We sell parts for 1/10 and 1/8 scale radio-controlled cars and need a strong steering servo for them.
It is to be a standard-size, brushless, metal-case RC servo that drops into existing chassis.

1. Volume: 3,000 a year. The maker is a small contract machine shop that cuts its own gears. Its finest gear hob is module 0.3, and it has no hob for the arm spline.
2. Torque at 8.4 V: 4.6 N m (47 kgf cm) for one second, and 1.2 N m continuously. Arms are up to 25 mm long.
3. Speed at 8.4 V, unloaded: 857 degrees per second, or 60 degrees in 0.07 s.
4. Travel: 90 degrees each way from neutral.
5. Free play at the arm: 0.5 degrees at most.
6. Chassis: the opening is 41 x 20.5 mm, with four 4 mm screws on a 48 x 10 mm pattern. The output axis lies on the pattern's long centre line, 10 mm from its middle. There is 31 mm of depth below the mounting face and 20 mm above it. The servo may be tilted in, lead end first.
7. Arm: standard 25-tooth spline, 5.9 mm across, held by an M3 screw.
8. Receiver: 6.0 to 8.4 V; pulses of 500 to 2,500 microseconds, neutral at 1,500. Three-way plug at 2.54 mm pitch with plus in the middle; its contacts are rated 3 A. The lead must reach 250 mm.
9. Environment: mud, spray and puddles, to IP67; air up to 40 °C.
10. Mass: 95 g at most.
11. Service: an owner must be able to change worn gears with hand tools, without disturbing the wiring.

---

**What the steering asks for**

The hard case is a stall: 4.6 N m for a second, with 4.6 / 0.025 = 184 N at the end of a 25 mm arm. The everyday case is 1.2 N m held in still air. The opening fixes the body at about 40 x 20 mm, so with 1 mm walls everything has to live in a room 38 x 18 mm.

**Decisions**

1. **Motor and ratio.** The largest motor that leaves sound walls is 16 mm across and 13 mm long. At 4,800 rpm per volt it runs free at about 39,100 rpm on 8.4 V. A ratio of 268:1 turns that into 39,100 x 6 / 268 = 875 degrees per second. At a 12.6 A limit, less 0.7 A for running free, 11.9 A x 1.99 mN m/A x 268 x 0.73 = 4.6 N m. The 0.73 is an assumed efficiency of the whole train; the tooth loads below count only 4 % of loss a mesh.

2. **Four meshes.** The output gear can be about 17 mm across. With a 12-tooth pinion at module 0.5 that gives 33 teeth, or 2.75:1. Two more meshes would then need 9.9:1 each. With 8-tooth pinions at module 0.3, the wheels would be 24 mm across in an 18 mm room. So there are four meshes: 8:52, 15:45, 10:50 and 12:33.

3. **Fold the train on two axes.** In a row, the four centre distances add up to 11.25 + 9 + 9 + 9 = 38.25 mm, more than the whole room. Instead gears 1 and 3 share one fixed pin, and gear 2 turns directly above the motor. The motor then stands only 20.25 mm from the output.

4. **A hood over the motor pinion.** Gear 2 needs a lower bearing just where the motor pinion turns. A 7 mm hood rises from the gear deck, with a window through which wheel 1 reaches the pinion. Wheel 2 is a bell with a 7.6 mm bore that hangs over the hood down to pinion 1.

5. **Teeth.** The last mesh carries 4.6 / 0.00825 = 558 N and the one before it about 230 N, friction included. Both have 25 degree teeth, 5.5 and 3.4 mm wide. Module 0.3 in the last mesh would raise its root stress by about two thirds. Their gears are case-hardened 16MnCr5. I estimate 2,000 to 2,150 MPa on the flanks at stall, above the roughly 1,500 MPa that such flanks bear endlessly; how many stalls they last has still to be worked out.

6. **Separate wheels and pinions.** A hob cannot run out against a wheel standing next to short pinion teeth. On pinions 1 to 3 the teeth are therefore turned down at one end and pressed into a broached wheel. The tips centre it, and retaining compound fills the flanks.

7. **Centre pin.** Gear 3 loads the pin with 558 + 232 = 790 N, because both tooth forces point the same way. Spread along the gear's bore, this bends the 2.98 mm pin to about 620 MPa, so it is hardened 100Cr6. Bronze bushes hold both ends.

8. **Output bearings.** The mesh pushes with 558 / cos 25° = 615 N, almost midway between two ball bearings, so each takes about 310 N, before the arm's pull, against 430 N static. The upper one is an open 686, 3.5 mm wide. A shielded one, 5 mm wide, would leave 0.35 mm below the boss's top and no room for a shaft seal. The lower one is a 695. Both journals slide in their bearings, so that the shaft, and gear 1 beneath its gear, come out for service. A pressed lower journal would need a sleeve under its bearing, and the control board unsoldered to place it. Sliding costs about 0.03 degrees of play and lets the shaft rise by 0.15 mm. A ledge in the middle case, 0.1 mm under the lower inner ring, catches ring and shaft when the shaft is knocked down. The shaft's spline has a 5 mm root round the M3 thread and sees about 215 MPa in shear at stall.

9. **Angle sensing at the output.** A potentiometer would wear. A 3 mm magnet in the shaft's lower end faces a chip on a small board under the deck, with 2.7 mm between board and magnet for the chip and its air gap.

10. **Case in three pieces.** The top case, middle case and bottom cover are milled from 6061-T6. Die castings would be cheaper per piece, but their bearing seats would still need machining. Milling cuts all seats of a case in one holding and needs no die. The motor sits in heat paste in the middle case.

11. **Keeping water out.** A 0.5 mm O-ring lies in each case joint, squeezed to 0.4 mm. A 6 x 1 mm ring seals the shaft with 15 % squeeze. A rubber strain relief plugs the lead's notch. The case screws stand outside the seals.

12. **Electronics and lead.** The control board lies under the motor and is soldered to its pins. A PET film insulates the cover's floor below it. The three cores are soldered into the board's end under the output and leave through the strain relief there; the lead is 300 mm long. A plugged three-wire link with a service loop joins the sensor board.

**Making**

- Cases and cover: milled, tumbled, anodised black.
- Output shaft: turned; the spline's grooves milled one by one, since there is no hob for them; gear hobbed, case-hardened, ground, nickelled.
- Wheels: turned, broached, hobbed, case-hardened, ground.
- Pinions 1 to 3: turned, hobbed, case-hardened, ground. Motor pinion: 42CrMo4, hobbed, hardened to 45 HRC.
- Centre pin: sawn, faced, hardened, ground. Bushes: turned phosphor bronze.
- Boards: FR4. Film: stamped. Strain relief: moulded NBR.
- Bought: motor, bearings, magnet, O-rings, screws, lead with plug, twist tie.

**Assembly**

1. Press the bushes and the lower bearing into the middle case.
2. Press the pinion on the motor with an anvil behind its shaft. Put the motor in from below and fix it with two screws from above, through the deck.
3. Slide gear 1 into the hood's window. Add the centre pin, gear 2, the output shaft with its magnet glued in, and gear 3, with grease. The shaft slides into the lower bearing by hand.
4. Fit bushes, shaft ring and upper bearing in the top case. Close it on its seal with four screws.
5. Screw in the sensor board and fit the lower seal.
6. Thread the lead through the strain relief and solder it to the control board. Plug in the link, then solder the board to the motor.
7. Glue the film into the cover and close it with four screws. Store neutral and end points, test, and tie the lead.

For service, four screws free the top, whose bearing slides on the shaft. Gear 3, gear 2 and the output shaft lift out in turn. Then the centre pin pulls out, and gear 1 slides from the hood's window. Only for the pinion on the motor does the control board have to be unsoldered.

**Check against the brief**

| Need | Verdict |
|---|---|
| 4.6 N m for 1 s | to be tested; 4.6 by calculation, with no margin, and with the plug and at worst the upper bearing over their ratings |
| 1.2 N m continuous | missed; about 0.5 in 40 °C air. (3.8 - 0.7) A x 0.39 N m/A = 1.2, but the case would get too hot to touch, even in 20 °C air, so the firmware has to lower the current |
| 857 degrees/s | to be tested; 875 by calculation |
| ±90 degrees | the gears allow it; to be tested with the firmware that limits it, as there is no hard stop |
| Play 0.5 degrees | missed; about 0.88 estimated at mid tolerance, 0.38 of it in the teeth |
| Opening | body met, 40 x 20 mm; tilting in the rubber nose, 5.3 mm long, to be tried |
| Depth and height | met; 27.8 of 31 mm below the mounting face, 16.7 of 20 mm above, which leaves 3.3 mm for the arm's top and screw head |
| Screw pattern, output axis, arm | met; 4.3 mm holes on 48 x 10 mm, axis 10 mm from the middle, 25 teeth on 5.9 mm, M3 |
| Supply, pulse, plug | plug's form and wiring met, its 3 A missed at stall; supply and pulse to be tested with the board and its firmware |
| Lead 250 mm | met; 300 mm, of which about 7 mm lie inside the case |
| IP67 | to be tested |
| 95 g | to be weighed; about 80 g estimated |
| Gear service | met for gears 1 to 3 and the output gear; missed for the motor pinion |
| 3,000 a year, the shop's hobs | modules met, 0.3 and 0.5, and the spline needs no hob; 25 degree hobs and the hours for 25 milled grooves a shaft to be settled with the shop |

**Heat, overloaded plug, trapped pinion**

- Heat: holding 1.2 N m puts 3.8² x 0.28 = 4 W into the winding, and 4 x 1.3 = 5.2 W once its copper is 80 K warmer. I estimate a case 60 to 75 K over the air, so at 40 °C it would reach 100 to 115 °C, and even at 20 °C, with 20 + 60 = 80 °C, it would burn a finger. The firmware, which is not in the model yet, therefore has to lower the current as the thermistor under the motor nears 60 °C, which a finger bears for a brief touch; how far the case differs from the thermistor has to be measured. In 40 °C air this leaves 20 K of the 75, so 3.8 x √(20 / 75) = 2 A and (2 - 0.7) x 0.39 = 0.5 N m. Whether a longer motor, in the 3.2 mm of spare depth, and heat led into the chassis then hold 1.2 N m has to be worked out.
- Plug: a stall draws 5.9 A through 3 A contacts for a second. Holding 1.2 N m draws 0.6 A. Plus and minus need a connector of their own, rated above 5.9 A, and the car a place to feed it.
- Gear service: a new motor pinion has to be pressed on with an anvil behind the motor's shaft, where the control board is soldered on. May a workshop change it?
- Play: closer fits would pinch gear 3 on its bent pin at stall. The angle is measured at the output, so the loop still corrects the mean position. Even teeth without backlash would leave 0.88 - 0.38 = 0.5 degrees, all that is allowed: would the buyer take 0.9 at mid tolerance, with about half of the servos above it?

Nothing that is still to be worked out here is in the model that follows. The continuous torque, the connector, the upper bearing and the way for water to the boards hold up its release; pinion, play and wear wait for the buyer.

**Weak spots still open**
- Upper bearing: a 25 mm arm pulling the worst way at stall adds 184 x 23.4 / 17.2 = 250 N, for about 550 N against 430 N static. Pulling the other way, it brings the lower one to about 380 N. A shorter arm pulls harder and adds more. The boss needs a stronger bearing, chosen once the buyer has named the shortest arm.
- Water: nothing parts the gear room from the electronics. What passes the shaft ring can run through the lower bearing, which has shields but no seals, to both boards. That bearing needs rubber seals, and the boards a coating.
- Wear: repeated stalls wear the last two meshes. The buyer has to say how many they must outlast, and the face widths be checked for it.

design.py (build123d, millimetres) builds the pieces and their assembly, and ends with product, the parts list, where each made piece names the folder of its shop programs. Its other words: bodies: what moves as one, the first standing still; joins: how the copies of a body hold; joints: a tree, each at 0 in the pose drawn; couples: gears, screws, belts and cables; cables: drawn only; order: each copy with the way it comes from, and how far; show: about six seconds of the product at work; part_of: the larger machine; in_place: wound, tied or threaded where it sits; yearly: how many are made in a year; spec: the ratings, loads, sizes and flows of such a product; drives: what moves each axis; tools: tool points with their payload; tolerances: datums, sizes and fits that matter, by piece. Part 1 of 2:

FILE: design.py
import math
from collections import namedtuple

from build123d import *


# ---- Case, outside
LENGTH, WIDTH, CORNER_R = 40, 20, 1
COVER_H, MIDDLE_H, TOP_H = 4.4, 20.6, 12
SEAM_Z = COVER_H + MIDDLE_H
OUTPUT_X = -10
SCREW_X, SCREW_Y, RELIEF_R, RELIEF_BLEND_R = 18.4, 8.4, 2, 0.5  # case screws, and the corner reliefs for their heads
COVER_RELIEF_H = 2
TAB_SPAN, TAB_W, TAB_LIFT, TAB_T, TAB_R, TAB_BLEND_R = 55, 19.2, 2.8, 2.5, 2, 3.5
MOUNT_X, MOUNT_Y, MOUNT_D, MOUNT_SLOT = 48, 10, 4.3, 2.4  # standard servo mounting pattern, 48 x 10
PLATEAU_H, PLATEAU_W, PLATEAU_CORNER_X, PLATEAU_END_X = 0.5, 17.6, 13.1, 14.7
BOSS_STEPS = ((14.7, 1), (12, 1.2))  # diameter, height
BOSS_TOP = TOP_H + PLATEAU_H + sum(h for _, h in BOSS_STEPS)
SLOPE = 3.5  # the motor end falls at 45 degrees
RIM_CHAMFER, STEP_CHAMFER = 0.3, 0.2
GROOVE_W, GROOVE_LIFT, GROOVE_PITCH = 1.5, 1.3, 4
GROOVE_DEPTH = 0.4
GROOVE_CORNER = 5  # the long grooves run out across the corners at 45 degrees
NOTCHES = ((2.6, 3.5), (4.5, 4.9))  # lower and upper row: length at the left and right end of each side

# ---- Case, inside
WALL, ROOM_CORNER, ROOM_R = 1, 5.2, 4.5  # eight-sided room that clears the screws
LIP_H, LIP_T, LIP_PLAY, LIP_GAP = 1.4, 0.5, 0.02, 0.1  # the middle case has a pilot lip at each joint
SEAL_BORE, SEAL_CORD, REBATE_W, REBATE_H = 30, 0.5, 0.65, 0.4  # each O-ring is stretched 4 % on its lip and squeezed by a fifth
SHAFT_HOLE_D, GLAND_D, GLAND_H = 6.2, 7.7, 1.2  # room for the shaft's O-ring
GLAND_LEAD_IN, GLAND_LEAD_IN_ANGLE, GLAND_EDGE_R = 0.5, 20, 0.1  # lead-in after ISO 3601-2: wider than the free ring, with both edges rounded
GLAND_MOUTH_D = GLAND_D + 2 * GLAND_LEAD_IN * math.tan(math.radians(GLAND_LEAD_IN_ANGLE))
LEAD_IN, LEAD_IN_ANGLE = 0.3, 30  # on seats, bores, lips and journals
TAPER = LEAD_IN * math.tan(math.radians(LEAD_IN_ANGLE))
M16, M16_PITCH, M16_CORE, M16_CLEAR = 1.6, 0.35, 1.25, 1.8
TOP_SCREW_L, BOTTOM_SCREW_L, INNER_SCREW_L = 10, 8, 5
CAP_HEAD_D, CAP_HEAD_H, CAP_HEAD_R, CAP_KEY, CAP_SOCKET_DEPTH = 3, 1.6, 0.3, 1.5, 0.9  # ISO 4762 M1.6
PAN_HEAD_D, PAN_HEAD_H, PAN_HEAD_R, CROSS_L, CROSS_W, CROSS_DEPTH = 3.2, 1.3, 0.7, 1.6, 0.4, 0.8  # ISO 7045 M1.6
SCREW_POINT = 0.2
CASE_TAP_DEPTH = 6.4  # the core holes go right through
SENSOR_TAP_DEPTH, SENSOR_DRILL_DEPTH = 4.6, 5.4
FLOOR_T, FILM_T, FILM_INSET, FILM_R = 1, 0.1, 1, 1

# ---- Gear train, 268 : 1. Trim is what the tip is shortened by, in modules.
# At 4.6 N m the last two meshes carry 232 and 558 N: about 2150 and 2000 MPa on the flanks, 730 and 800 MPa at the roots.
Gear = namedtuple("Gear", "module teeth shift backlash pressure_angle trim", defaults=(0,))
MOTOR_PINION, WHEEL_1 = Gear(0.3, 8, 0.5, 0.01, 20, 0.15), Gear(0.3, 52, -0.5, 0.06, 20)  # 0.3 is the finest hob
PINION_1, WHEEL_2 = Gear(0.3, 15, 0.7, 0.02, 20, 0.05), Gear(0.3, 45, -0.7, 0.05, 20)
PINION_2, WHEEL_3 = Gear(0.3, 10, 0.4, 0.01, 25, 0.1), Gear(0.3, 50, -0.4, 0.03, 25)
PINION_3, OUTPUT_GEAR = Gear(0.5, 12, 0.5, 0.015, 25, 0.1), Gear(0.5, 33, -0.5, 0.015, 25)
SPLINE_TEETH, SPLINE_D, SPLINE_DEPTH, SPLINE_ANGLE = 25, 5.9, 0.45, 60  # standard 25T servo spline
SPLINE_L, SPLINE_RUN_OUT, SPLINE_CHAMFER, SPLINE_TIP_Z = 4.4, 1.2, 0.4, 44.5
ARM_THREAD, ARM_PITCH, ARM_CORE, ARM_TAP_DEPTH, ARM_DRILL_DEPTH = 3, 0.5, 2.5, 5.5, 6.5  # M3 for the arm's screw
ARM_COUNTERSINK = 0.2
CENTRE_X = OUTPUT_X + PINION_3.module * (PINION_3.teeth + OUTPUT_GEAR.teeth) / 2
MOTOR_X = CENTRE_X + PINION_1.module * (PINION_1.teeth + WHEEL_2.teeth) / 2
WHEEL_1_T, WHEEL_2_T, WHEEL_3_T, OUTPUT_GEAR_T = 1.2, 1.3, 3.4, 5.5  # face widths
MOTOR_PINION_L, PINION_1_L, PINION_3_L = 1.8, 3.4, 9.4
STUB_D = {PINION_1: 4.9, PINION_2: 3.3, PINION_3: 6.5}  # each pinion's teeth are turned down to a spline for its wheel
STUB_CORE_D = {PINION_1: 4.3, PINION_2: 2.6, PINION_3: 5.5}  # drilled size of the wheel's splined hole
STUB_PRESS, FLANK_PLAY, HOLE_EDGE = 0.01, 0.015, 0.05  # the tips centre the wheel, and retaining compound fills the flanks
THRUST_D, THRUST_H = 4.1, 0.3  # plain collar of pinion 1, under gear 3
BELL_D, BELL_BORE, BELL_ROOF = 10, 7.6, 2.5  # wheel 2 is a bell over the hood
PRESS, FACE_GAP, END_PLAY = 0.02, 0.05, 0.25  # each axis has the whole end play
PIN_D, PIN_L, PIN_CHAMFER = 2.98, 18, 0.3  # the centre pin is pushed into its bushes without play, and bends to 620 MPa at stall
PIN_BORE = 2.99  # reamed before the bush is pressed in, which closes it to a push fit on the pin
GEAR_3_BORE, GEAR_1_BORE = 3, 3.02  # ground after hardening; the fast gear has more play
JOURNAL_BORE, JOURNAL_D, JOURNAL_L = 2, 1.98, 2.3  # pinion 2 is solid and runs on its own journals
BUSH_D, BUSH_L, BUSH_PROUD = 4.5, 2.6, 0.2
SECOND_BUSH_D, SECOND_BUSH_L, FLANGE_D, FLANGE_T, FLANGE_ROOM_D = 4, 2.4, 5, 0.4, 5.2  # the upper one is sunk flush, clear of wheel 3
HOOD_D, WINDOW_D, WINDOW_PLAY, WINDOW_H = 7, 16, 0.25, 1.8  # a hood over the motor pinion carries gear 2; wheel 1 reaches in by its window
GEAR_ROOM_D = 17.3  # the lip is relieved round the output gear

# Heights above the base
DECK_Z, WHEEL_2_Z = 20.9, 22.8
HOOD_Z = SEAM_Z + LIP_H
LOWER_BUSH_Z = DECK_Z + BUSH_PROUD - BUSH_L
GEAR_1_Z = DECK_Z + BUSH_PROUD + FACE_GAP
GEAR_3_Z = OUTPUT_GEAR_Z = GEAR_1_Z + PINION_1_L + FACE_GAP
TRAIN_TOP_Z = GEAR_3_Z + PINION_3_L
UPPER_BUSH_Z = TRAIN_TOP_Z + END_PLAY - 2 * FACE_GAP
CEILING_Z = UPPER_BUSH_Z + BUSH_PROUD
PINION_2_Z = HOOD_Z + FLANGE_T + FACE_GAP
PINION_2_L = CEILING_Z - HOOD_Z - FLANGE_T - END_PLAY
BELL_H = PINION_2_Z + BELL_ROOF - WHEEL_2_Z
LOW_CEILING_Z, HIGH_ROOM_END_X = 33, 14  # the room is lower under the slope

# ---- Output shaft and bearings
UPPER_BEARING, LOWER_BEARING = (6, 13, 3.5), (5, 13, 4)  # 686 and 695: bore, outside, width; each bears 430 N standing, and the mesh gives it 310 at stall
UPPER_BEARING_Z, LOWER_BEARING_Z = CEILING_Z, DECK_Z - LOWER_BEARING[2]
BEARING_SEAT_D = 12.99  # N7: the outer rings are pressed in
SHOULDER_D, SHOULDER_H = 11, 0.1  # the seats' shoulders touch the outer rings only
LEDGE_D, LEDGE_T = 6, 1  # a ledge under the lower inner ring, with room for the magnet in its hole and for the sensor chip below
GLAND_Z = UPPER_BEARING_Z + UPPER_BEARING[2] + SHOULDER_H
BEARING_FIT, COLLAR_GAP = 0.005, 0.15  # both journals slide in their bearings, on g5, so that the top lifts off and the shaft lifts out
UPPER_JOURNAL_D, LOWER_JOURNAL_D = UPPER_BEARING[0] - BEARING_FIT, LOWER_BEARING[0] - BEARING_FIT
UPPER_JOURNAL_Z = UPPER_BEARING_Z - COLLAR_GAP
RING_T, RING_GAP = 0.9, 0.1
UPPER_COLLAR_D, LOWER_COLLAR_D, COLLAR_FILLET = 6.8, 6.2, 0.3
SHAFT_CORD = 1
MAGNET_D, MAGNET_T, MAGNET_CHAMFER, MAGNET_SUNK, MAGNET_HOLE_D = 3, 2, 0.15, 0.6, 3.05  # most of it stands clear of the steel

# ---- Motor
MOTOR_BORE, MOTOR_D, MOTOR_L, MOTOR_FACE_Z = 16.1, 16, 13, 18.1
MOTOR_BOSS_D, MOTOR_BOSS_H = 3.99, 1.5  # the boss centres it in the hood's reamed hole
MOTOR_SHAFT_D, MOTOR_SHAFT_L, KNURL_D, MOTOR_PINION_BORE = 1.5, 2.8, 1.05, 1  # the pinion is pressed on a knurled end, up to its shoulder
MOTOR_SCREW_PITCH, MOTOR_THREAD_L = 11, 3
ROTOR_D, ROTOR_L, ROTOR_SUNK, AIR_GAP = 7, 8.5, 2, 0.2
CAN_CHAMFER, SHAFT_SUNK, ROTOR_PLAY = 0.3, 1, 0.04  # the end cap is open over the shaft, so that an anvil backs it as the pinion goes on
END_CAP_D, END_CAP_H = 15, 1  # of plastic; it stands 0.7 above the board and keeps the can 1.7 off the lands
PHASE_PINS = [(-3, y) for y in (-5, 0, 5)]  # from the motor's axis
HALL_PINS = [(6.3, 1.27 * k) for k in range(-2, 3)]
PHASE_PIN_D, HALL_PIN_D, MOTOR_PIN_L = 1.1, 0.45, 2

# ---- Boards
BOARD_T, BOARD_PLAY, BOARD_START_X, BOARD_RELIEF = 0.8, 0.2, -14.5, 0.7  # only the boards' bare parts touch the case
BOARD_Z = COVER_H - BOARD_T
BAY_END_X, BAY_LEDGE, SENSOR_SEAT_Z = 0.5, 1.2, 12.8
SENSOR_T, SENSOR_W, SENSOR_X0, SENSOR_X1, SENSOR_R = 1, 15.2, -4.5, 8.5, 2.5  # from the output axis
SENSOR_SCREWS = [(5.6, y) for y in (-5.8, 5.8)]
SENSOR_SOCKET, LINK_SOCKET = (-1.8, 0), (-9.6, 6)  # upright JST SUR sockets, keyed, three ways: ground, angle, 3.3 V
SOCKET_PITCH, SOCKET_H, LINK_WIRE_D = 0.8, 1.75, 0.4
LEAD_PADS = [(-12.9, y) for y in (-2.3, 0, 2.3)]  # signal, plus, minus
LEAD_HOLE_D, PHASE_HOLE_D, HALL_HOLE_D = 1.3, 1.3, 0.65

# ---- Lead
CORE_D, LEAD_Z = 1.6, 2.7
NECK_W, NECK_L = 6.6, 3.2  # strain relief in the cover's notch; its top carries on the floor of the seal's rebate
NECK_H = 2 * (COVER_H - REBATE_H - LEAD_Z)
NECK_SQUEEZE, CORE_HOLE_D, CORE_PITCH = 0.12, 1.45, 2  # the cores are parted, and the rubber round each is squeezed by a quarter
COLLAR_W, COLLAR_H, COLLAR_L, COLLAR_RISE = 7.8, 4.2, 1.3, 0.7
NOSE_L, NOSE_ROOT_W, NOSE_ROOT_H, NOSE_TIP_H, RUBBER_R = 4, 7.2, 3.7, 3.2, 0.5
KEEPER_W, KEEPER_T = 10, 2  # flange behind a square shoulder in the cover
PLUG_L, PLUG_W, PLUG_T, PLUG_PITCH = 14, 7.8, 2.7, 2.54  # JR servo plug, three contacts at 2.54
PLUG_COLLAR_L, PLUG_COLLAR_STEP, PLUG_KEY, PLUG_CHAMFER = 4.8, 0.3, 0.6, 0.2
ENTRY_W, ENTRY_L, SOCKET_W, SOCKET_L, MOUTH_W, MOUTH_L = 1.8, 3, 0.7, 6, 1.4, 0.4  # wire entries, and sockets for 0.64 square pins
LATCH_X, LATCH_L, LATCH_W, LATCH_DEPTH = 9.5, 2, 1.6, 0.6
PLUG_AT, PLUG_YAW, PLUG_RISE = (-38, -6, 8.8), -14, 11
TIE_W, TIE_T, TIE_SECTIONS = 1.4, 0.9, 30

UP, DOWN = [0, 0, 1], [0, 0, -1]
FLIP = Rot(180, 0, 0)
ON_FACE = (Align.CENTER, Align.CENTER, Align.MIN)
UNDER_FACE = (Align.CENTER, Align.CENTER, Align.MAX)
CASE_SCREWS = [(sx * SCREW_X, sy * SCREW_Y) for sx in (-1, 1) for sy in (-1, 1)]
MOTOR_SCREWS = [(MOTOR_X, s * MOTOR_SCREW_PITCH / 2) for s in (-1, 1)]
KEEPER_X = NECK_L - LENGTH / 2
SLOPE_PLANE = Plane((LENGTH / 2, 0, TOP_H - SLOPE), z_dir=(1, 0, 1))


# ---- Outlines
def body_outline():
    with BuildSketch() as outline:
        RectangleRounded(LENGTH, WIDTH, CORNER_R)
    return outline.sketch


def room_corners(grow=0.0, end_x=None, start_x=None):
    """The eight-sided inside of the case, grown all round, and cut short at either end."""
    x, y = LENGTH / 2 - WALL + grow, WIDTH / 2 - WALL + grow
    corner = ROOM_CORNER + grow * (2 - math.sqrt(2))
    start = -x if start_x is None else start_x
    half = [(start, corner - y - x - start), (corner - x, -y)] + ([(x - corner, -y), (x, corner - y)] if end_x is None else [(end_x, -y)])
    return half + [(px, -py) for px, py in reversed(half)]


def room_outline(grow=0.0, end_x=None, start_x=None):
    with BuildSketch() as outline:
        Polygon(*room_corners(grow, end_x, start_x), align=None)
        fillet(outline.vertices(), ROOM_R + grow)
    return outline.sketch


def relieved_outline():
    """The body with its corners cut away round the screw heads."""
    with BuildSketch() as outline:
        Rectangle(LENGTH, WIDTH)
        with Locations(*[(x + math.copysign(RELIEF_R, x), y + math.copysign(RELIEF_R, y)) for x, y in CASE_SCREWS]):
            RectangleRounded(4 * RELIEF_R, 4 * RELIEF_R, RELIEF_R, mode=Mode.SUBTRACT)
        fillet([v for v in outline.vertices() if abs(v.X) > LENGTH / 2 - 1e-6 or abs(v.Y) > WIDTH / 2 - 1e-6], RELIEF_BLEND_R)
    return outline.sketch


def flange_outline():
    """The body with both mounting tabs."""
    with BuildSketch() as outline:
        add(body_outline())
        RectangleRounded(TAB_SPAN, TAB_W, TAB_R)
        fillet([v for v in outline.vertices() if abs(abs(v.Y) - TAB_W / 2) < 1e-6 and abs(v.X) < LENGTH / 2], TAB_BLEND_R)
    return outline.sketch


def plateau_outline():
    r = PLATEAU_W / 2
    with BuildSketch() as outline:
        with BuildLine():
            Line((OUTPUT_X, -r), (PLATEAU_CORNER_X, -r))
            ThreePointArc((PLATEAU_CORNER_X, -r), (PLATEAU_END_X, 0), (PLATEAU_CORNER_X, r))
            Line((PLATEAU_CORNER_X, r), (OUTPUT_X, r))
            ThreePointArc((OUTPUT_X, r), (OUTPUT_X - r, 0), (OUTPUT_X, -r))
        make_face()
    return outline.sketch


def groove_cuts():
    """Each row of the middle case's grooves: its height, its depth along the sides, and its corner cuts (left, right)."""
    long = (GROOVE_DEPTH, (GROOVE_CORNER, GROOVE_CORNER))
    rows = [long, (0, NOTCHES[0]), (0, NOTCHES[1]), long]
    return [(GROOVE_LIFT + k * GROOVE_PITCH, depth, corners) for k, (depth, corners) in enumerate(rows)]


# ---- Teeth
def tip_d(gear):
    return gear.module * (gear.teeth + 2 + 2 * gear.shift - 2 * gear.trim)


def root_d(gear):
    return gear.module * (gear.teeth - 2.5 + 2 * gear.shift)


def half_tooth(gear, r):
    """Half the angle, in radians, that an involute tooth covers at radius r."""
    angle, pitch_r = math.radians(gear.pressure_angle), gear.module * gear.teeth / 2
    thickness = gear.module * (math.pi / 2 + 2 * gear.shift * math.tan(angle)) - gear.backlash
    local = math.acos(min(1, pitch_r * math.cos(angle) / r))
    return thickness / 2 / pitch_r + (math.tan(angle) - angle) - (math.tan(local) - local)


def polar(r, angle):
    return r * math.cos(angle), r * math.sin(angle)


def gear_outline(gear):
    """Involute teeth with round roots, the first of them on +X."""
    tip, root, pitch = tip_d(gear) / 2, root_d(gear) / 2, 2 * math.pi / gear.teeth
    foot = root + 0.3 * gear.module
    radii = [foot + (tip - foot) * k / 4 for k in range(5)]
    up, down = ([polar(r, side * half_tooth(gear, r)) for r in radii] for side in (-1, 1))
    with BuildLine() as tooth:
        Spline(*up)
        ThreePointArc(up[-1], (tip, 0), down[-1])
        Spline(*reversed(down))
        ThreePointArc(down[0], polar(root, pitch / 2), polar(foot, pitch - half_tooth(gear, foot)))
    with BuildSketch() as outline:
        make_face([edge.rotate(Axis.Z, 360 * k / gear.teeth) for k in range(gear.teeth) for edge in tooth.edges()])
    return outline.sketch


def spline_groove():
    """One V of the spline, on +X, down from the shaft's tip; it runs out as the cutter lifts."""
    root, rise = SPLINE_D / 2 - SPLINE_DEPTH, 2 * SPLINE_DEPTH
    half = rise * math.tan(math.radians(SPLINE_ANGLE / 2))
    with BuildPart() as groove:
        for z, lift in ((0, 0), (SPLINE_RUN_OUT - SPLINE_L, 0), (-SPLINE_L, SPLINE_DEPTH)):
            with BuildSketch(Plane.XY.offset(z)):
                Polygon((root + lift, 0), (root + lift + rise, -half), (root + lift + rise, half), align=None)
        loft(ruled=True)
    return groove.part


def splined_hole(pinion):
    """Corners of the broached hole that takes a pinion's turned-down teeth."""
    core, outer, pitch = STUB_CORE_D[pinion] / 2, STUB_D[pinion] / 2, 2 * math.pi / pinion.teeth
    flank = [(r, half_tooth(pinion, r) + FLANK_PLAY / r) for r in (core, (core + outer) / 2, outer)]
    tooth = [(r, -a) for r, a in flank] + [(outer, 0)] + flank[::-1]
    return [polar(r, k * pitch + a) for k in range(pinion.teeth) for r, a in tooth]


# ---- Lead-ins
def bore_with_lead_in(d, depth):
    """What is cut away for a seat that goes down from the origin."""
    with BuildPart() as seat:
        Cylinder(d / 2, depth, align=UNDER_FACE)
        Cone(d / 2, d / 2 + TAPER, LEAD_IN, align=UNDER_FACE)
    return seat.part


def spigot(d, length):
    """A round that goes down from the origin and ends in a lead-in."""
    with BuildPart() as part:
        Cylinder(d / 2, length - LEAD_IN, align=UNDER_FACE)
        with Locations((0, 0, -length)):
            Cone(d / 2 - TAPER, d / 2, LEAD_IN, align=ON_FACE)
    return part.part


def seal_gland():
    """What is cut away for the shaft's O-ring, up from its mouth at the origin, with the relief over the bearing's inner ring below."""
    relief, bore = SHOULDER_D / 2, GLAND_D / 2
    with BuildPart() as gland:
        with BuildSketch(Plane.XZ) as section:
            Polygon((0, -SHOULDER_H), (relief, -SHOULDER_H), (relief, 0), (GLAND_MOUTH_D / 2, 0), (bore, GLAND_LEAD_IN), (bore, GLAND_H), (0, GLAND_H), align=None)
            fillet([v for v in section.vertices() if 0 < v.X < relief and v.Y < GLAND_H], GLAND_EDGE_R)
        revolve(axis=Axis.Z)
    return gland.part


def pilot_lip():
    """Solid, and standing on the origin."""
    with BuildPart() as lip:
        extrude(room_outline(-LIP_PLAY), LIP_H)
        end = lip.faces().sort_by(Axis.Z)[-1]
        chamfer(end.edges(), TAPER, LEAD_IN, reference=end)
    return lip.part


# ---- Case
def make_top_case():
    tab_top, ceiling, gland = TAB_LIFT + TAB_T, CEILING_Z - SEAM_Z, seal_gland()
    bearing_seat, bush_seat, second_seat = (bore_with_lead_in(*size) for size in ((BEARING_SEAT_D, UPPER_BEARING[2]), (BUSH_D, BUSH_L - BUSH_PROUD), (SECOND_BUSH_D, SECOND_BUSH_L - FLANGE_T)))
    with BuildPart() as case:
        extrude(relieved_outline(), TOP_H)
        split(bisect_by=SLOPE_PLANE, keep=Keep.BOTTOM)
        chamfer([edge for edge in case.edges() if edge.bounding_box().min.Z > TOP_H / 2], RIM_CHAMFER)
        extrude(body_outline(), tab_top)
        extrude(Plane.XY.offset(TAB_LIFT) * flange_outline(), TAB_T)
        # Plateau and the two steps of the output boss
        extrude(Plane.XY.offset(TOP_H) * plateau_outline(), PLATEAU_H)
        chamfer(case.edges().group_by(Axis.Z)[-1], STEP_CHAMFER)
        z = TOP_H + PLATEAU_H
        for d, h in BOSS_STEPS:
            with Locations((OUTPUT_X, 0, z)):
                Cylinder(d / 2, h, align=ON_FACE)
            chamfer(case.edges().group_by(Axis.Z)[-1], STEP_CHAMFER)
            z += h
        # Slotted mounting holes and screw holes
        with BuildSketch():
            with GridLocations(MOUNT_X, MOUNT_Y, 2, 2):
                Circle(MOUNT_D / 2)
            with GridLocations(TAB_SPAN, MOUNT_Y, 2, 2):
                Rectangle(TAB_SPAN - MOUNT_X, MOUNT_SLOT)
            with Locations(*CASE_SCREWS):
                Circle(M16_CLEAR / 2)
        extrude(amount=tab_top, mode=Mode.SUBTRACT)
        # Gear room and the seal's rebate
        extrude(room_outline(), LOW_CEILING_Z - SEAM_Z, mode=Mode.SUBTRACT)
        extrude(room_outline(end_x=HIGH_ROOM_END_X), ceiling, mode=Mode.SUBTRACT)
        extrude(room_outline(REBATE_W), REBATE_H, mode=Mode.SUBTRACT)
        # Bearing seat, O-ring gland with its lead-in, and bush seats
        with Locations((OUTPUT_X, 0, ceiling)):
            add(FLIP * bearing_seat, mode=Mode.SUBTRACT)
            Cylinder(SHAFT_HOLE_D / 2, TOP_H, align=ON_FACE, mode=Mode.SUBTRACT)
        add(Pos(OUTPUT_X, 0, GLAND_Z - SEAM_Z) * gland, mode=Mode.SUBTRACT)
        add(Pos(CENTRE_X, 0, ceiling) * FLIP * bush_seat, mode=Mode.SUBTRACT)
        with Locations((MOTOR_X, 0, ceiling)):
            Cylinder(FLANGE_ROOM_D / 2, FLANGE_T, align=ON_FACE, mode=Mode.SUBTRACT)
        add(Pos(MOTOR_X, 0, ceiling + FLANGE_T) * FLIP * second_seat, mode=Mode.SUBTRACT)
    return case.part


def make_middle_case():
    deck, hood, motor_face, sensor_seat = (z - COVER_H for z in (DECK_Z, HOOD_Z, MOTOR_FACE_Z, SENSOR_SEAT_Z))
    lip, motor_bore = pilot_lip(), bore_with_lead_in(MOTOR_BORE, motor_face - BOARD_RELIEF)
    bearing_seat, bush_seat, hood_hole = (bore_with_lead_in(*size) for size in ((BEARING_SEAT_D, LOWER_BEARING[2]), (BUSH_D, BUSH_L - BUSH_PROUD), (SECOND_BUSH_D, hood - motor_face)))
    with BuildPart() as case:
        extrude(body_outline(), MIDDLE_H)
        add([Pos(0, 0, MIDDLE_H) * lip, FLIP * lip])
        # The sunk gear deck, and the hood with its window
        extrude(Plane.XY.offset(deck) * room_outline(-LIP_T), MIDDLE_H, mode=Mode.SUBTRACT)
        with Locations((OUTPUT_X, 0, deck)):
            Cylinder(GEAR_ROOM_D / 2, MIDDLE_H, align=ON_FACE, mode=Mode.SUBTRACT)
        with Locations((MOTOR_X, 0, deck)):
            Cylinder(HOOD_D / 2, hood - deck, align=ON_FACE)
        with Locations((CENTRE_X + WINDOW_PLAY, 0, deck)):
            Cylinder(WINDOW_D / 2, WINDOW_H, align=ON_FACE, mode=Mode.SUBTRACT)
        # From below: the board's recess, the lip's notch over the strain relief, the electronics bay and the motor bore
        extrude(room_outline(-LIP_T), LIP_H, dir=DOWN, mode=Mode.SUBTRACT)
        with Locations((-LENGTH / 2, 0, -REBATE_H)):
            Box(2 * NECK_L, NECK_W, LIP_H, align=UNDER_FACE, mode=Mode.SUBTRACT)
        extrude(room_outline(-BAY_LEDGE), BOARD_RELIEF, mode=Mode.SUBTRACT)
        extrude(room_outline(-BAY_LEDGE, BAY_END_X), sensor_seat, mode=Mode.SUBTRACT)
        with Locations((MOTOR_X, 0)):
            Cylinder(MOTOR_BORE / 2 + TAPER, BOARD_RELIEF, align=ON_FACE, mode=Mode.SUBTRACT)
        add(Pos(MOTOR_X, 0, BOARD_RELIEF) * FLIP * motor_bore, mode=Mode.SUBTRACT)
        with Locations(*MOTOR_SCREWS):
            Cylinder(M16_CLEAR / 2, deck, align=ON_FACE, mode=Mode.SUBTRACT)
        # Seats of the three axes; one hole in the hood takes both the second bush and the motor's boss
        add([Pos(OUTPUT_X, 0, deck) * bearing_seat, Pos(CENTRE_X, 0, deck) * bush_seat, Pos(MOTOR_X, 0, hood) * hood_hole], mode=Mode.SUBTRACT)
        ledge = deck - LOWER_BEARING[2] - SHOULDER_H
        with Locations((OUTPUT_X, 0, 0)):
            Cylinder(LEDGE_D / 2, deck, align=ON_FACE, mode=Mode.SUBTRACT)
            Cylinder(SHOULDER_D / 2, ledge - LEDGE_T, align=ON_FACE, mode=Mode.SUBTRACT)
        with Locations((OUTPUT_X, 0, ledge)):
            Cylinder(SHOULDER_D / 2, deck - ledge, align=ON_FACE, mode=Mode.SUBTRACT)
        # Tapped holes
        with Locations(*CASE_SCREWS):
            Cylinder(M16_CORE / 2, MIDDLE_H, align=ON_FACE, mode=Mode.SUBTRACT)
        for z, way in ((0, ON_FACE), (MIDDLE_H, UNDER_FACE)):
            with Locations(*[(x, y, z) for x, y in CASE_SCREWS]):
                Cylinder(M16 / 2, CASE_TAP_DEPTH, align=way, mode=Mode.SUBTRACT)
        with Locations(*[(OUTPUT_X + x, y, sensor_seat) for x, y in SENSOR_SCREWS]):
            Cylinder(M16 / 2, SENSOR_TAP_DEPTH, align=ON_FACE, mode=Mode.SUBTRACT)
            Cylinder(M16_CORE / 2, SENSOR_DRILL_DEPTH, align=ON_FACE, mode=Mode.SUBTRACT)
        # Cooling grooves and corner notches, alike on both sides
        x, y = LENGTH / 2, WIDTH / 2
        for z, depth, (left, right) in groove_cuts():
            with BuildSketch(Plane.XY.offset(z)):
                with PolarLocations(0, 2):
                    Polygon((-x, -y), (left - x, -y), (-x, left - y), align=None)
                    Polygon((x, -y), (x, right - y), (x - right, -y), align=None)
                if depth:
                    with GridLocations(0, WIDTH, 1, 2):
                        Rectangle(LENGTH, 2 * depth)
            extrude(amount=GROOVE_W, mode=Mode.SUBTRACT)
    return case.part


def make_bottom_cover():
    with BuildPart() as cover:
        extrude(relieved_outline(), COVER_RELIEF_H)
        extrude(Plane.XY.offset(COVER_RELIEF_H) * body_outline(), COVER_H - COVER_RELIEF_H)
        # Seal rebate, recess for the lip, and the pocket, which ends in the keeper's shoulder
        extrude(Plane.XY.offset(COVER_H) * room_outline(REBATE_W), REBATE_H, dir=DOWN, mode=Mode.SUBTRACT)
        extrude(Plane.XY.offset(COVER_H) * room_outline(), LIP_H + LIP_GAP, dir=DOWN, mode=Mode.SUBTRACT)
        extrude(Plane.XY.offset(FLOOR_T) * room_outline(start_x=KEEPER_X), COVER_H, mode=Mode.SUBTRACT)
        with Locations((-LENGTH / 2, 0, LEAD_Z - NECK_H / 2)):
            Box(2 * (NECK_L + KEEPER_T), NECK_W, COVER_H, align=ON_FACE, mode=Mode.SUBTRACT)
        with Locations(*CASE_SCREWS):
            Cylinder(M16_CLEAR / 2, COVER_H, align=ON_FACE, mode=Mode.SUBTRACT)
    return cover.part


# ---- Gear train
def make_output_shaft():
    gear_z, journal_z, tip = (z - LOWER_BEARING_Z for z in (OUTPUT_GEAR_Z, UPPER_JOURNAL_Z, SPLINE_TIP_Z))
    teeth, groove, journal = gear_outline(OUTPUT_GEAR), spline_groove(), spigot(LOWER_JOURNAL_D, LOWER_BEARING[2])
    steps = ((LOWER_COLLAR_D, LOWER_BEARING[2], gear_z), (UPPER_COLLAR_D, gear_z, journal_z), (UPPER_JOURNAL_D, journal_z, tip - SPLINE_L), (SPLINE_D, tip - SPLINE_L, tip))
    with BuildPart() as shaft:
        add(Pos(0, 0, LOWER_BEARING[2]) * journal)
        for d, z0, z1 in steps:
            with Locations((0, 0, z0)):
                Cylinder(d / 2, z1 - z0, align=ON_FACE)
        chamfer(shaft.edges().group_by(Axis.Z)[-1], SPLINE_CHAMFER)
        with Locations((0, 0, tip)):
            Cylinder(ARM_THREAD / 2, ARM_TAP_DEPTH, align=UNDER_FACE, mode=Mode.SUBTRACT)
            Cylinder(ARM_CORE / 2, ARM_DRILL_DEPTH, align=UNDER_FACE, mode=Mode.SUBTRACT)
            Cone(ARM_THREAD / 2, ARM_THREAD / 2 + ARM_COUNTERSINK, ARM_COUNTERSINK, align=UNDER_FACE, mode=Mode.SUBTRACT)
            with PolarLocations(0, SPLINE_TEETH):
                add(groove, mode=Mode.SUBTRACT)
        Cylinder(MAGNET_HOLE_D / 2, MAGNET_SUNK, align=ON_FACE, mode=Mode.SUBTRACT)
        extrude(Plane.XY.offset(gear_z) * teeth, OUTPUT_GEAR_T)
        gear_faces = shaft.faces().filter_by(Plane.XY).sort_by(SortBy.AREA)[-2:]
        fillet([edge for face in gear_faces for edge in face.inner_wires()[0].edges()], COLLAR_FILLET)
    return shaft.part


def stub_pinion(gear, length, stub_l):
    """A pinion whose lower end is turned down to press into its wheel."""
    with BuildPart() as pinion:
        extrude(gear_outline(gear), length)
        with BuildSketch(Plane.XZ):
            r = (STUB_D[gear] + STUB_PRESS) / 2
            Polygon((r - TAPER, 0), (tip_d(gear), 0), (tip_d(gear), stub_l), (r, stub_l), (r, LEAD_IN), align=None)
        revolve(axis=Axis.Z, mode=Mode.SUBTRACT)
    return pinion.part


def make_pinion_1():
    teeth, bore = stub_pinion(PINION_1, PINION_1_L - THRUST_H, WHEEL_1_T), bore_with_lead_in(GEAR_1_BORE, PINION_1_L)
    with BuildPart() as pinion:
        add(teeth)
        Cylinder(THRUST_D / 2, PINION_1_L, align=ON_FACE)
        add(Pos(0, 0, PINION_1_L) * bore, mode=Mode.SUBTRACT)
    return pinion.part


def make_pinion_2():
    teeth, journal = stub_pinion(PINION_2, PINION_2_L, BELL_ROOF), spigot(JOURNAL_D, JOURNAL_L)
    with BuildPart() as pinion:
        add([teeth, journal, Pos(0, 0, PINION_2_L) * FLIP * journal])
    return pinion.part


def make_pinion_3():
    teeth, bore = stub_pinion(PINION_3, PINION_3_L, WHEEL_3_T), bore_with_lead_in(GEAR_3_BORE, PINION_3_L)
    with BuildPart() as pinion:
        add(teeth)
        add(Pos(0, 0, PINION_3_L) * bore, mode=Mode.SUBTRACT)
    return pinion.part


def make_motor_pinion():
    """Its lead-in is at the top, which goes toward the motor."""
    bore = bore_with_lead_in(MOTOR_PINION_BORE, MOTOR_PINION_L)
    with BuildPart() as pinion:
        extrude(gear_outline(MOTOR_PINION), MOTOR_PINION_L)
        add(Pos(0, 0, MOTOR_PINION_L) * bore, mode=Mode.SUBTRACT)
    return pinion.part


def wheel_hole(pinion, depth):
    """What is cut away, down from the origin, for a splined hole with a countersunk mouth."""
    core, mouth = STUB_CORE_D[pinion] / 2, STUB_D[pinion] / 2 + HOLE_EDGE
    with BuildPart() as hole:
        with BuildSketch():
            Polygon(*splined_hole(pinion), align=None)
        extrude(amount=-depth)
        Cone(core / 2, mouth, mouth - core / 2, align=UNDER_FACE)
    return hole.part


def flat_wheel(gear, thickness, pinion):
    hole = wheel_hole(pinion, thickness)
    with BuildPart() as wheel:
        extrude(gear_outline(gear), thickness)
        add(Pos(0, 0, thickness) * hole, mode=Mode.SUBTRACT)
    return wheel.part


def make_wheel_1():
    return flat_wheel(WHEEL_1, WHEEL_1_T, PINION_1)


def make_wheel_2():
    hole = wheel_hole(PINION_2, BELL_ROOF)
    with BuildPart() as wheel:
        extrude(gear_outline(WHEEL_2), WHEEL_2_T)
        Cylinder(BELL_D / 2, BELL_H, align=ON_FACE)
        Cylinder(BELL_BORE / 2, BELL_H - BELL_ROOF, align=ON_FACE, mode=Mode.SUBTRACT)
        add(Pos(0, 0, BELL_H) * hole, mode=Mode.SUBTRACT)
    return wheel.part


def make_wheel_3():
    return flat_wheel(WHEEL_3, WHEEL_3_T, PINION_3)


def make_centre_pin():
    with BuildPart() as pin:
        Cylinder(PIN_D / 2, PIN_L, align=ON_FACE)
        chamfer(pin.edges().filter_by(GeomType.CIRCLE), PIN_CHAMFER)
    return pin.part


def make_pin_bush():
    seat, bore = spigot(BUSH_D + PRESS, BUSH_L), bore_with_lead_in(PIN_BORE, BUSH_L)
    with BuildPart() as bush:
        with Locations((0, 0, BUSH_L)):
            add(seat)
            add(bore, mode=Mode.SUBTRACT)
    return bush.part


def make_second_bush():
    seat, bore = spigot(SECOND_BUSH_D + PRESS, SECOND_BUSH_L), bore_with_lead_in(JOURNAL_BORE, SECOND_BUSH_L)
    with BuildPart() as bush:
        with Locations((0, 0, SECOND_BUSH_L)):
            add(seat)
            Cylinder(FLANGE_D / 2, FLANGE_T, align=UNDER_FACE)
            add(bore, mode=Mode.SUBTRACT)
    return bush.part


# ---- Boards, insulation and strain relief
def control_outline():
    with BuildSketch() as outline:
        add(room_outline(-LIP_T - BOARD_PLAY))
        split(bisect_by=Plane.YZ.offset(BOARD_START_X), keep=Keep.TOP)
    return outline.sketch


def control_board_holes():
    """Place and drill size of each wire and terminal hole."""
    motor = [((MOTOR_X + x, y), d) for pins, d in ((PHASE_PINS, PHASE_HOLE_D), (HALL_PINS, HALL_HOLE_D)) for x, y in pins]
    return motor + [(p, LEAD_HOLE_D) for p in LEAD_PADS]


def make_control_board():
    with BuildPart() as board:
        with BuildSketch():
            add(control_outline())
            for place, d in control_board_holes():
                with Locations(place):
                    Circle(d / 2, mode=Mode.SUBTRACT)
        extrude(amount=BOARD_T)
    return board.part


def sensor_outline():
    with BuildSketch() as outline:
        with Locations(((SENSOR_X0 + SENSOR_X1) / 2, 0)):
            RectangleRounded(SENSOR_X1 - SENSOR_X0, SENSOR_W, SENSOR_R)
    return outline.sketch


def make_sensor_board():
    with BuildPart() as board:
        with BuildSketch():
            add(sensor_outline())
            with Locations(*SENSOR_SCREWS):
                Circle(M16_CLEAR / 2, mode=Mode.SUBTRACT)
        extrude(amount=SENSOR_T)
    return board.part


def film_corners():
    return room_corners(-FILM_INSET, start_x=BOARD_START_X)


def make_insulating_film():
    with BuildPart() as film:
        with BuildSketch() as outline:
            Polygon(*film_corners(), align=None)
            fillet(outline.vertices(), FILM_R)
        extrude(amount=FILM_T)
    return film.part


def lead_section():
    """A hole for each core."""
    with BuildSketch() as section:
        with GridLocations(CORE_PITCH, 0, 3, 1):
            Circle(CORE_HOLE_D / 2)
    return section.sketch


def make_strain_relief(hole=True):
    """Origin on the lead's axis, in the case's end face."""
    hanging, standing, underside = (Align.CENTER, Align.MAX), (Align.CENTER, Align.MIN), COLLAR_RISE - NOSE_ROOT_H / 2
    with BuildPart() as relief:
        # Neck, with the outer land of the seal's rebate
        for top, length in ((NECK_H / 2, NECK_L), (NECK_H / 2 + REBATE_H, WALL - REBATE_W)):
            with BuildSketch(Plane.YZ):
                with Locations((0, top)):
                    Rectangle(NECK_W + 2 * NECK_SQUEEZE, top + NECK_H / 2 + NECK_SQUEEZE, align=hanging)
            extrude(amount=length)
        with BuildSketch(Plane.YZ.offset(NECK_L)):
            with Locations((0, NECK_H / 2)):
                RectangleRounded(KEEPER_W, LEAD_Z + NECK_H / 2 - FLOOR_T, RUBBER_R, align=hanging)
        extrude(amount=KEEPER_T)
        with BuildSketch(Plane.YZ):
            with Locations((0, COLLAR_RISE)):
                RectangleRounded(COLLAR_W, COLLAR_H, RUBBER_R)
        extrude(amount=-COLLAR_L)
        # The nose is level underneath
        for x, w, h in ((COLLAR_L, NOSE_ROOT_W, NOSE_ROOT_H), (COLLAR_L + NOSE_L, NECK_W, NOSE_TIP_H)):
            with BuildSketch(Plane.YZ.offset(-x)):
                with Locations((0, underside)):
                    RectangleRounded(w, h, RUBBER_R, align=standing)
        loft()
        if hole:
            extrude(Plane.YZ * lead_section(), 2 * NOSE_L, both=True, mode=Mode.SUBTRACT)
    return relief.part


# ---- Bought parts
def make_motor():
    """Origin in the mounting face."""
    with BuildPart() as motor:
        Cylinder(MOTOR_D / 2, MOTOR_L - END_CAP_H, align=UNDER_FACE)
        chamfer(motor.edges().filter_by(GeomType.CIRCLE), CAN_CHAMFER)
        Cylinder(END_CAP_D / 2, MOTOR_L, align=UNDER_FACE)
        Cylinder(MOTOR_BOSS_D / 2, MOTOR_BOSS_H, align=ON_FACE)
        chamfer(motor.edges().group_by(Axis.Z)[-1], CAN_CHAMFER)
        with Locations((0, 0, MOTOR_BOSS_H)):
            Cylinder((MOTOR_SHAFT_D + ROTOR_PLAY) / 2, MOTOR_L + MOTOR_BOSS_H, align=UNDER_FACE, mode=Mode.SUBTRACT)
        with GridLocations(0, MOTOR_SCREW_PITCH, 1, 2):
            Cylinder(M16 / 2, MOTOR_THREAD_L, align=UNDER_FACE, mode=Mode.SUBTRACT)
        for pins, d in ((PHASE_PINS, PHASE_PIN_D), (HALL_PINS, HALL_PIN_D)):
            with Locations(*[(x, y, -MOTOR_L) for x, y in pins]):
                Cylinder(d / 2, MOTOR_PIN_L, align=UNDER_FACE)
        with Locations((0, 0, FACE_GAP - ROTOR_SUNK)):
            Cylinder(ROTOR_D / 2 + AIR_GAP, ROTOR_L + 2 * FACE_GAP, align=UNDER_FACE, mode=Mode.SUBTRACT)
    return motor.part


def make_motor_rotor():
    with BuildPart() as rotor:
        with Locations((0, 0, MOTOR_SHAFT_L)):
            Cylinder(MOTOR_SHAFT_D / 2, MOTOR_SHAFT_L + MOTOR_L - SHAFT_SUNK, align=UNDER_FACE)
            Cylinder(KNURL_D / 2, MOTOR_PINION_L, align=ON_FACE)
        with Locations((0, 0, -ROTOR_SUNK)):
            Cylinder(ROTOR_D / 2, ROTOR_L, align=UNDER_FACE)
    return rotor.part


def ring(bore, outside, width):
    with BuildPart() as part:
        Cylinder(outside / 2, width, align=ON_FACE)
        Cylinder(bore / 2, width, align=ON_FACE, mode=Mode.SUBTRACT)
    return part.part


def inner_ring(bearing):
    return ring(bearing[0], bearing[0] + 2 * RING_T, bearing[2])


def outer_ring(bearing):
    return ring(bearing[0] + 2 * RING_T + RING_GAP, bearing[1], bearing[2])


def cap_screw(length):
    with BuildPart() as screw:
        Cylinder(CAP_HEAD_D / 2, CAP_HEAD_H, align=ON_FACE)
        fillet(screw.edges().group_by(Axis.Z)[-1], CAP_HEAD_R)
        Cylinder(M16 / 2, length, align=UNDER_FACE)
        chamfer(screw.edges().group_by(Axis.Z)[0], SCREW_POINT)
        with BuildSketch(Plane.XY.offset(CAP_HEAD_H)):
            RegularPolygon(CAP_KEY / 2, 6, major_radius=False)
        extrude(amount=-CAP_SOCKET_DEPTH, mode=Mode.SUBTRACT)
    return screw.part


def make_pan_screw():
    with BuildPart() as screw:
        Cylinder(PAN_HEAD_D / 2, PAN_HEAD_H, align=ON_FACE)
        fillet(screw.edges().group_by(Axis.Z)[-1], PAN_HEAD_R)
        Cylinder(M16 / 2, INNER_SCREW_L, align=UNDER_FACE)
        chamfer(screw.edges().group_by(Axis.Z)[0], SCREW_POINT)
        with BuildSketch(Plane.XY.offset(PAN_HEAD_H)):
            Rectangle(CROSS_L, CROSS_W)
            Rectangle(CROSS_W, CROSS_L)
        extrude(amount=-CROSS_DEPTH, mode=Mode.SUBTRACT)
    return screw.part


def make_magnet():
    with BuildPart() as magnet:
        Cylinder(MAGNET_D / 2, MAGNET_T, align=ON_FACE)
        chamfer(magnet.edges().filter_by(GeomType.CIRCLE), MAGNET_CHAMFER)
    return magnet.part


def make_shaft_seal():
    """As it lies between journal and gland."""
    with BuildPart() as seal:
        Torus((UPPER_JOURNAL_D + GLAND_D) / 4, SHAFT_CORD / 2)
    return seal.part


def make_case_seal():
    """A round O-ring, as it lies in the eight-sided rebate."""
    path = room_outline(REBATE_W / 2).wire()
    with BuildPart() as seal:
        with BuildSketch(Plane(path @ 0, z_dir=path % 0)):
            Circle(SEAL_CORD / 2)
        sweep(path=path)
    return seal.part


def make_plug():
    """Along +X from the wire end; the contacts lie side by side in Z, their latches face +Y."""
    with BuildPart() as plug:
        for grow, length in ((0, PLUG_L), (2 * PLUG_COLLAR_STEP, PLUG_COLLAR_L)):
            with BuildSketch(Plane.YZ) as section:
                Rectangle(PLUG_T + grow, PLUG_W + grow)
                chamfer(section.vertices().group_by(Axis.X)[0], PLUG_KEY)
            extrude(amount=length)
        chamfer(plug.edges().group_by(Axis.X)[-1], PLUG_CHAMFER)
        with Locations(*[(0, 0, k * PLUG_PITCH) for k in (-1, 0, 1)]):
            Box(2 * ENTRY_L, ENTRY_W, ENTRY_W, mode=Mode.SUBTRACT)
            with Locations((PLUG_L, 0, 0)):
                Box(2 * SOCKET_L, SOCKET_W, SOCKET_W, mode=Mode.SUBTRACT)
                Box(2 * MOUTH_L, MOUTH_W, MOUTH_W, mode=Mode.SUBTRACT)
            with Locations((LATCH_X, PLUG_T / 2, 0)):
                Box(LATCH_L, 2 * LATCH_DEPTH, LATCH_W, mode=Mode.SUBTRACT)
    return plug.part


# The tie goes once round the hank, and its ends run up side by side in front
TIE_PATH = [(-59.5, -7.3, 3.8), (-56.3, -8.4, 8), (-56.6, -7.6, 11.4), (-58.4, -5, 12.6), (-59.4, 0, 12), (-60.2, 4.6, 10.4), (-60.6, 5.6, 6), (-61, 3.6, 2.6), (-60.2, -1, 2.3),
            (-57, -5, 3), (-55, -8.4, 2.7), (-53, -9.6, 4.2), (-53.3, -9.9, 8), (-54.5, -9.6, 12), (-55.5, -9, 15.4)]

def make_twist_tie():
    """A flat strip, its broad side toward the cores."""
    path = Spline(*[Vector(p) - Vector(TIE_PATH[0]) for p in TIE_PATH])
    with BuildPart() as tie:
        for t in (k / TIE_SECTIONS for k in range(TIE_SECTIONS + 1)):
            with BuildSketch(Plane(path @ t, x_dir=(path % t).cross(Vector(1, 0, 0)), z_dir=path % t)):
                SlotOverall(TIE_W, TIE_T, rotation=90)
        loft()
    return tie.part


# ---- Places
def meshed(pinion, wheel, wheel_turn, side):
    """How far a pinion is turned that lies on that side of its wheel, 0 or 180 degrees from +X."""
    return (side + 180 + (180 - (wheel_turn - side) * wheel.teeth) / pinion.teeth) % (360 / pinion.teeth)


PLUG_PLACE = Pos(PLUG_AT) * Rot(0, 0, PLUG_YAW) * Rot(0, -PLUG_RISE, 0)
GEAR_3_TURN = meshed(PINION_3, OUTPUT_GEAR, 0, 0)
GEAR_2_TURN = meshed(PINION_2, WHEEL_3, GEAR_3_TURN, 0)
GEAR_1_TURN = meshed(PINION_1, WHEEL_2, GEAR_2_TURN, 180)
MOTOR_TURN = meshed(MOTOR_PINION, WHEEL_1, GEAR_1_TURN, 0)
MESHES = [("gear 3", "output", PINION_3, OUTPUT_GEAR, "Pinion 3-1", "Output shaft-1"), ("gear 2", "gear 3", PINION_2, WHEEL_3, "Pinion 2-1", "Wheel 3-1"),
          ("gear 1", "gear 2", PINION_1, WHEEL_2, "Pinion 1-1", "Wheel 2-1"), ("rotor", "gear 1", MOTOR_PINION, WHEEL_1, "Motor pinion-1", "Wheel 1-1")]

# The lead's middle core, from the strain relief through its hank to the plug: x, y, z, and the ribbon's twist (0 flat, 90 on edge)
HANK = [(-30, 0, 2.7, 0), (-37, 0, 2.8, 10), (-46, -0.2, 3.6, 35), (-57, -0.4, 5.3, 70), (-68, 0.4, 6.8, 90), (-73.5, 0.6, 7.6, 90), (-75.6, -1, 8, 90), (-73.5, -2.6, 8.2, 90),
        (-57, -2.2, 7.4, 90), (-48, 0.6, 6.8, 90), (-43.5, 4.4, 6, 90), (-44, 7.4, 5.4, 90), (-47.5, 7, 5.6, 90), (-57, 1.4, 7.4, 90), (-68, 2.2, 8.6, 90), (-74.5, 2.3, 9.4, 90),
        (-78, -1, 9.8, 90), (-74.5, -4.3, 9.8, 90), (-57, -3.9, 7.8, 90), (-46.5, -0.6, 7.4, 90), (-41, 5, 5.8, 90), (-42.5, 9.4, 4.8, 90), (-48.5, 8.6, 5.4, 90), (-57, 3.1, 7.8, 90),
        (-67, 3.9, 9.3, 90), (-76, 3.9, 10.8, 90), (-81, -1, 11.2, 90), (-76, -5.9, 10.8, 90), (-66, -5.9, 9.5, 90), (-56, -5.6, 8.4, 90), (-47, -5, 8.1, 90)]
# The sensor link lies in a loop, long enough to be plugged in with the control board held below the case
LINK_LOOP = [(-6.5, 5, 8.2), (-2.6, 3.6, 8.2), (-1.6, 0.8, 8.2), (-4, -1, 8.2), (-8.5, -0.6, 8.2)]


def run(points):
    """A cable's way through fixed points, each with its heading."""
    points = [Vector(p) for p in points]
    steps = [(b - a).normalized() for a, b in zip(points, points[1:])]
    headings = [steps[0], *[(a + b).normalized() for a, b in zip(steps, steps[1:])], steps[-1]]
    return [["case", [round(v, 2) for v in p], [round(v, 3) for v in h]] for p, h in zip(points, headings)]


def lead_core(k):
    """Core k of three. It lies flat under the board, where its bare end goes up through its hole, and runs through the strain relief and the hank into the plug."""
    offset, parted, (x, y) = (k - 1) * CORE_D, (k - 1) * CORE_PITCH, LEAD_PADS[k]
    inside = [(x, y, LEAD_Z)] + [(along - LENGTH / 2, parted, LEAD_Z) for along in (NECK_L + KEEPER_T, 0, -COLLAR_L - NOSE_L)]
    hank = [(hx, hy + offset * math.cos(math.radians(twist)), hz + offset * math.sin(math.radians(twist))) for hx, hy, hz, twist in HANK]
    return run(inside + hank + [(PLUG_PLACE * Pos(along, 0, (k - 1) * PLUG_PITCH)).position for along in (-1, 1, 2.8)])


def sensor_wire(k):
    """Up from the control board's socket, round the loop, and up into the sensor board's."""
    (x0, y0), (x1, y1), side = LINK_SOCKET, SENSOR_SOCKET, (k - 1) * SOCKET_PITCH
    start, end = [x0 + side, y0, COVER_H + SOCKET_H], [OUTPUT_X + x1, y1 - side, SENSOR_SEAT_Z - SENSOR_T - SOCKET_H]
    return [["case", start, UP], *run([(x, y, z - side * 0.6) for x, y, z in LINK_LOOP]), ["case", end, UP]]


if __name__ == "__main__":
    bush, second_bush, pan_screw, case_seal = make_pin_bush(), make_second_bush(), make_pan_screw(), make_case_seal()
    top_screw, bottom_screw = cap_screw(TOP_SCREW_L), cap_screw(BOTTOM_SCREW_L)
    assembly = Compound(children=[
        Location((0, 0, COVER_H)) * make_middle_case(),  # Middle case-1
        Location((0, 0, SEAM_Z)) * make_top_case(),  # Top case-1
        Location((0, 0, 0)) * make_bottom_cover(),  # Bottom cover-1
        Location((OUTPUT_X, 0, LOWER_BEARING_Z)) * make_output_shaft(),  # Output shaft-1
        Location((OUTPUT_X, 0, LOWER_BEARING_Z + MAGNET_SUNK - MAGNET_T)) * make_magnet(),  # Sensor magnet-1
        Location((OUTPUT_X, 0, LOWER_BEARING_Z)) * inner_ring(LOWER_BEARING),  # Lower bearing inner ring-1
        Location((OUTPUT_X, 0, LOWER_BEARING_Z)) * outer_ring(LOWER_BEARING),  # Lower bearing outer ring-1
        Location((OUTPUT_X, 0, UPPER_BEARING_Z)) * inner_ring(UPPER_BEARING),  # Upper bearing inner ring-1
        Location((OUTPUT_X, 0, UPPER_BEARING_Z)) * outer_ring(UPPER_BEARING),  # Upper bearing outer ring-1
        Location((OUTPUT_X, 0, GLAND_Z + GLAND_H - SHAFT_CORD / 2)) * make_shaft_seal(),  # Shaft seal-1
        Location((CENTRE_X, 0, TRAIN_TOP_Z), (0, 0, GEAR_3_TURN)) * FLIP * make_pinion_3(),  # Pinion 3-1
        Location((CENTRE_X, 0, TRAIN_TOP_Z), (0, 0, GEAR_3_TURN)) * FLIP * make_wheel_3(),  # Wheel 3-1
        Location((MOTOR_X, 0, PINION_2_Z), (0, 0, GEAR_2_TURN)) * make_pinion_2(),  # Pinion 2-1
        Location((MOTOR_X, 0, WHEEL_2_Z), (0, 0, GEAR_2_TURN)) * make_wheel_2(),  # Wheel 2-1
        Location((CENTRE_X, 0, GEAR_1_Z), (0, 0, GEAR_1_TURN)) * make_pinion_1(),  # Pinion 1-1
        Location((CENTRE_X, 0, GEAR_1_Z), (0, 0, GEAR_1_TURN)) * make_wheel_1(),  # Wheel 1-1
        Location((MOTOR_X, 0, MOTOR_FACE_Z + MOTOR_SHAFT_L + MOTOR_PINION_L), (0, 0, MOTOR_TURN)) * FLIP * make_motor_pinion(),  # Motor pinion-1
        Location((CENTRE_X, 0, LOWER_BUSH_Z)) * make_centre_pin(),  # Centre pin-1
        Location((CENTRE_X, 0, LOWER_BUSH_Z)) * bush,  # Pin bush-1
        Location((CENTRE_X, 0, UPPER_BUSH_Z + BUSH_L)) * FLIP * bush,  # Pin bush-2
        Location((MOTOR_X, 0, CEILING_Z + SECOND_BUSH_L)) * FLIP * second_bush,  # Second bush-1
        Location((MOTOR_X, 0, HOOD_Z + FLANGE_T - SECOND_BUSH_L)) * second_bush,  # Second bush-2
        Location((MOTOR_X, 0, MOTOR_FACE_Z)) * make_motor(),  # Motor stator-1
        Location((MOTOR_X, 0, MOTOR_FACE_Z)) * make_motor_rotor(),  # Motor rotor-1
        *[Location((x, y, DECK_Z)) * pan_screw for x, y in MOTOR_SCREWS],  # Pan screw
        *[Location((OUTPUT_X + x, y, SENSOR_SEAT_Z - SENSOR_T)) * FLIP * pan_screw for x, y in SENSOR_SCREWS],  # Pan screw
        Location((OUTPUT_X, 0, SENSOR_SEAT_Z - SENSOR_T)) * make_sensor_board(),  # Sensor board-1
        Location((0, 0, BOARD_Z)) * make_control_board(),  # Control board-1
        Location((0, 0, FLOOR_T)) * make_insulating_film(),  # Insulating film-1
        *[Location((0, 0, z)) * case_seal for z in (COVER_H - REBATE_H / 2, SEAM_Z + REBATE_H / 2)],  # Case seal
        *[Location((x, y, SEAM_Z + TAB_LIFT + TAB_T)) * top_screw for x, y in CASE_SCREWS],  # Top screw
        *[Location((x, y, COVER_RELIEF_H)) * FLIP * bottom_screw for x, y in CASE_SCREWS],  # Bottom screw
        Location((-LENGTH / 2, 0, LEAD_Z)) * make_strain_relief(),  # Strain relief-1
        PLUG_PLACE * make_plug(),  # Plug-1
        Location(TIE_PATH[0]) * make_twist_tie(),  # Twist tie-1
    ])

ALUMINIUM, BRONZE, RUBBER = "aluminium 6061-T6", "phosphor bronze", "rubber NBR"
GEAR_STEEL, TOUGH_STEEL, PIN_STEEL = "case-hardening steel 16MnCr5", "alloy steel 42CrMo4", "bearing steel 100Cr6"
MOTOR = "brushless motor 1613, slotted, with Hall sensors, plastic end cap and knurled shaft end, 8.4 V 4800 rpm/V, 0.28 ohm, 3.8 A continuous"
B686, B695 = "ball bearing 686, open, 6 x 13 x 3.5", "ball bearing 695ZZ 5 x 13 x 4"


def made(name, material, finish):
    return {name: {"folder": name.lower().replace(" ", "_"), "material": material, "finish": finish}}


def copies(name, *numbers):
    return [f"{name}-{n}" for n in numbers]


def put(names, way, travel):
    return {"put": [names] if isinstance(names, str) else names, "from": way, "travel": travel}


def group(name, first, *steps):
    return {"group": name, "steps": [{"put": first}, *steps]}


def fit(x, z, d, size):
    return {"at": [x, 0, z], "d": d, "size": size}


product = {
    "name": "Brushless metal-case RC servo, 47 kgf cm",
    "yearly": 3000,
    "part_of": "radio-controlled car",
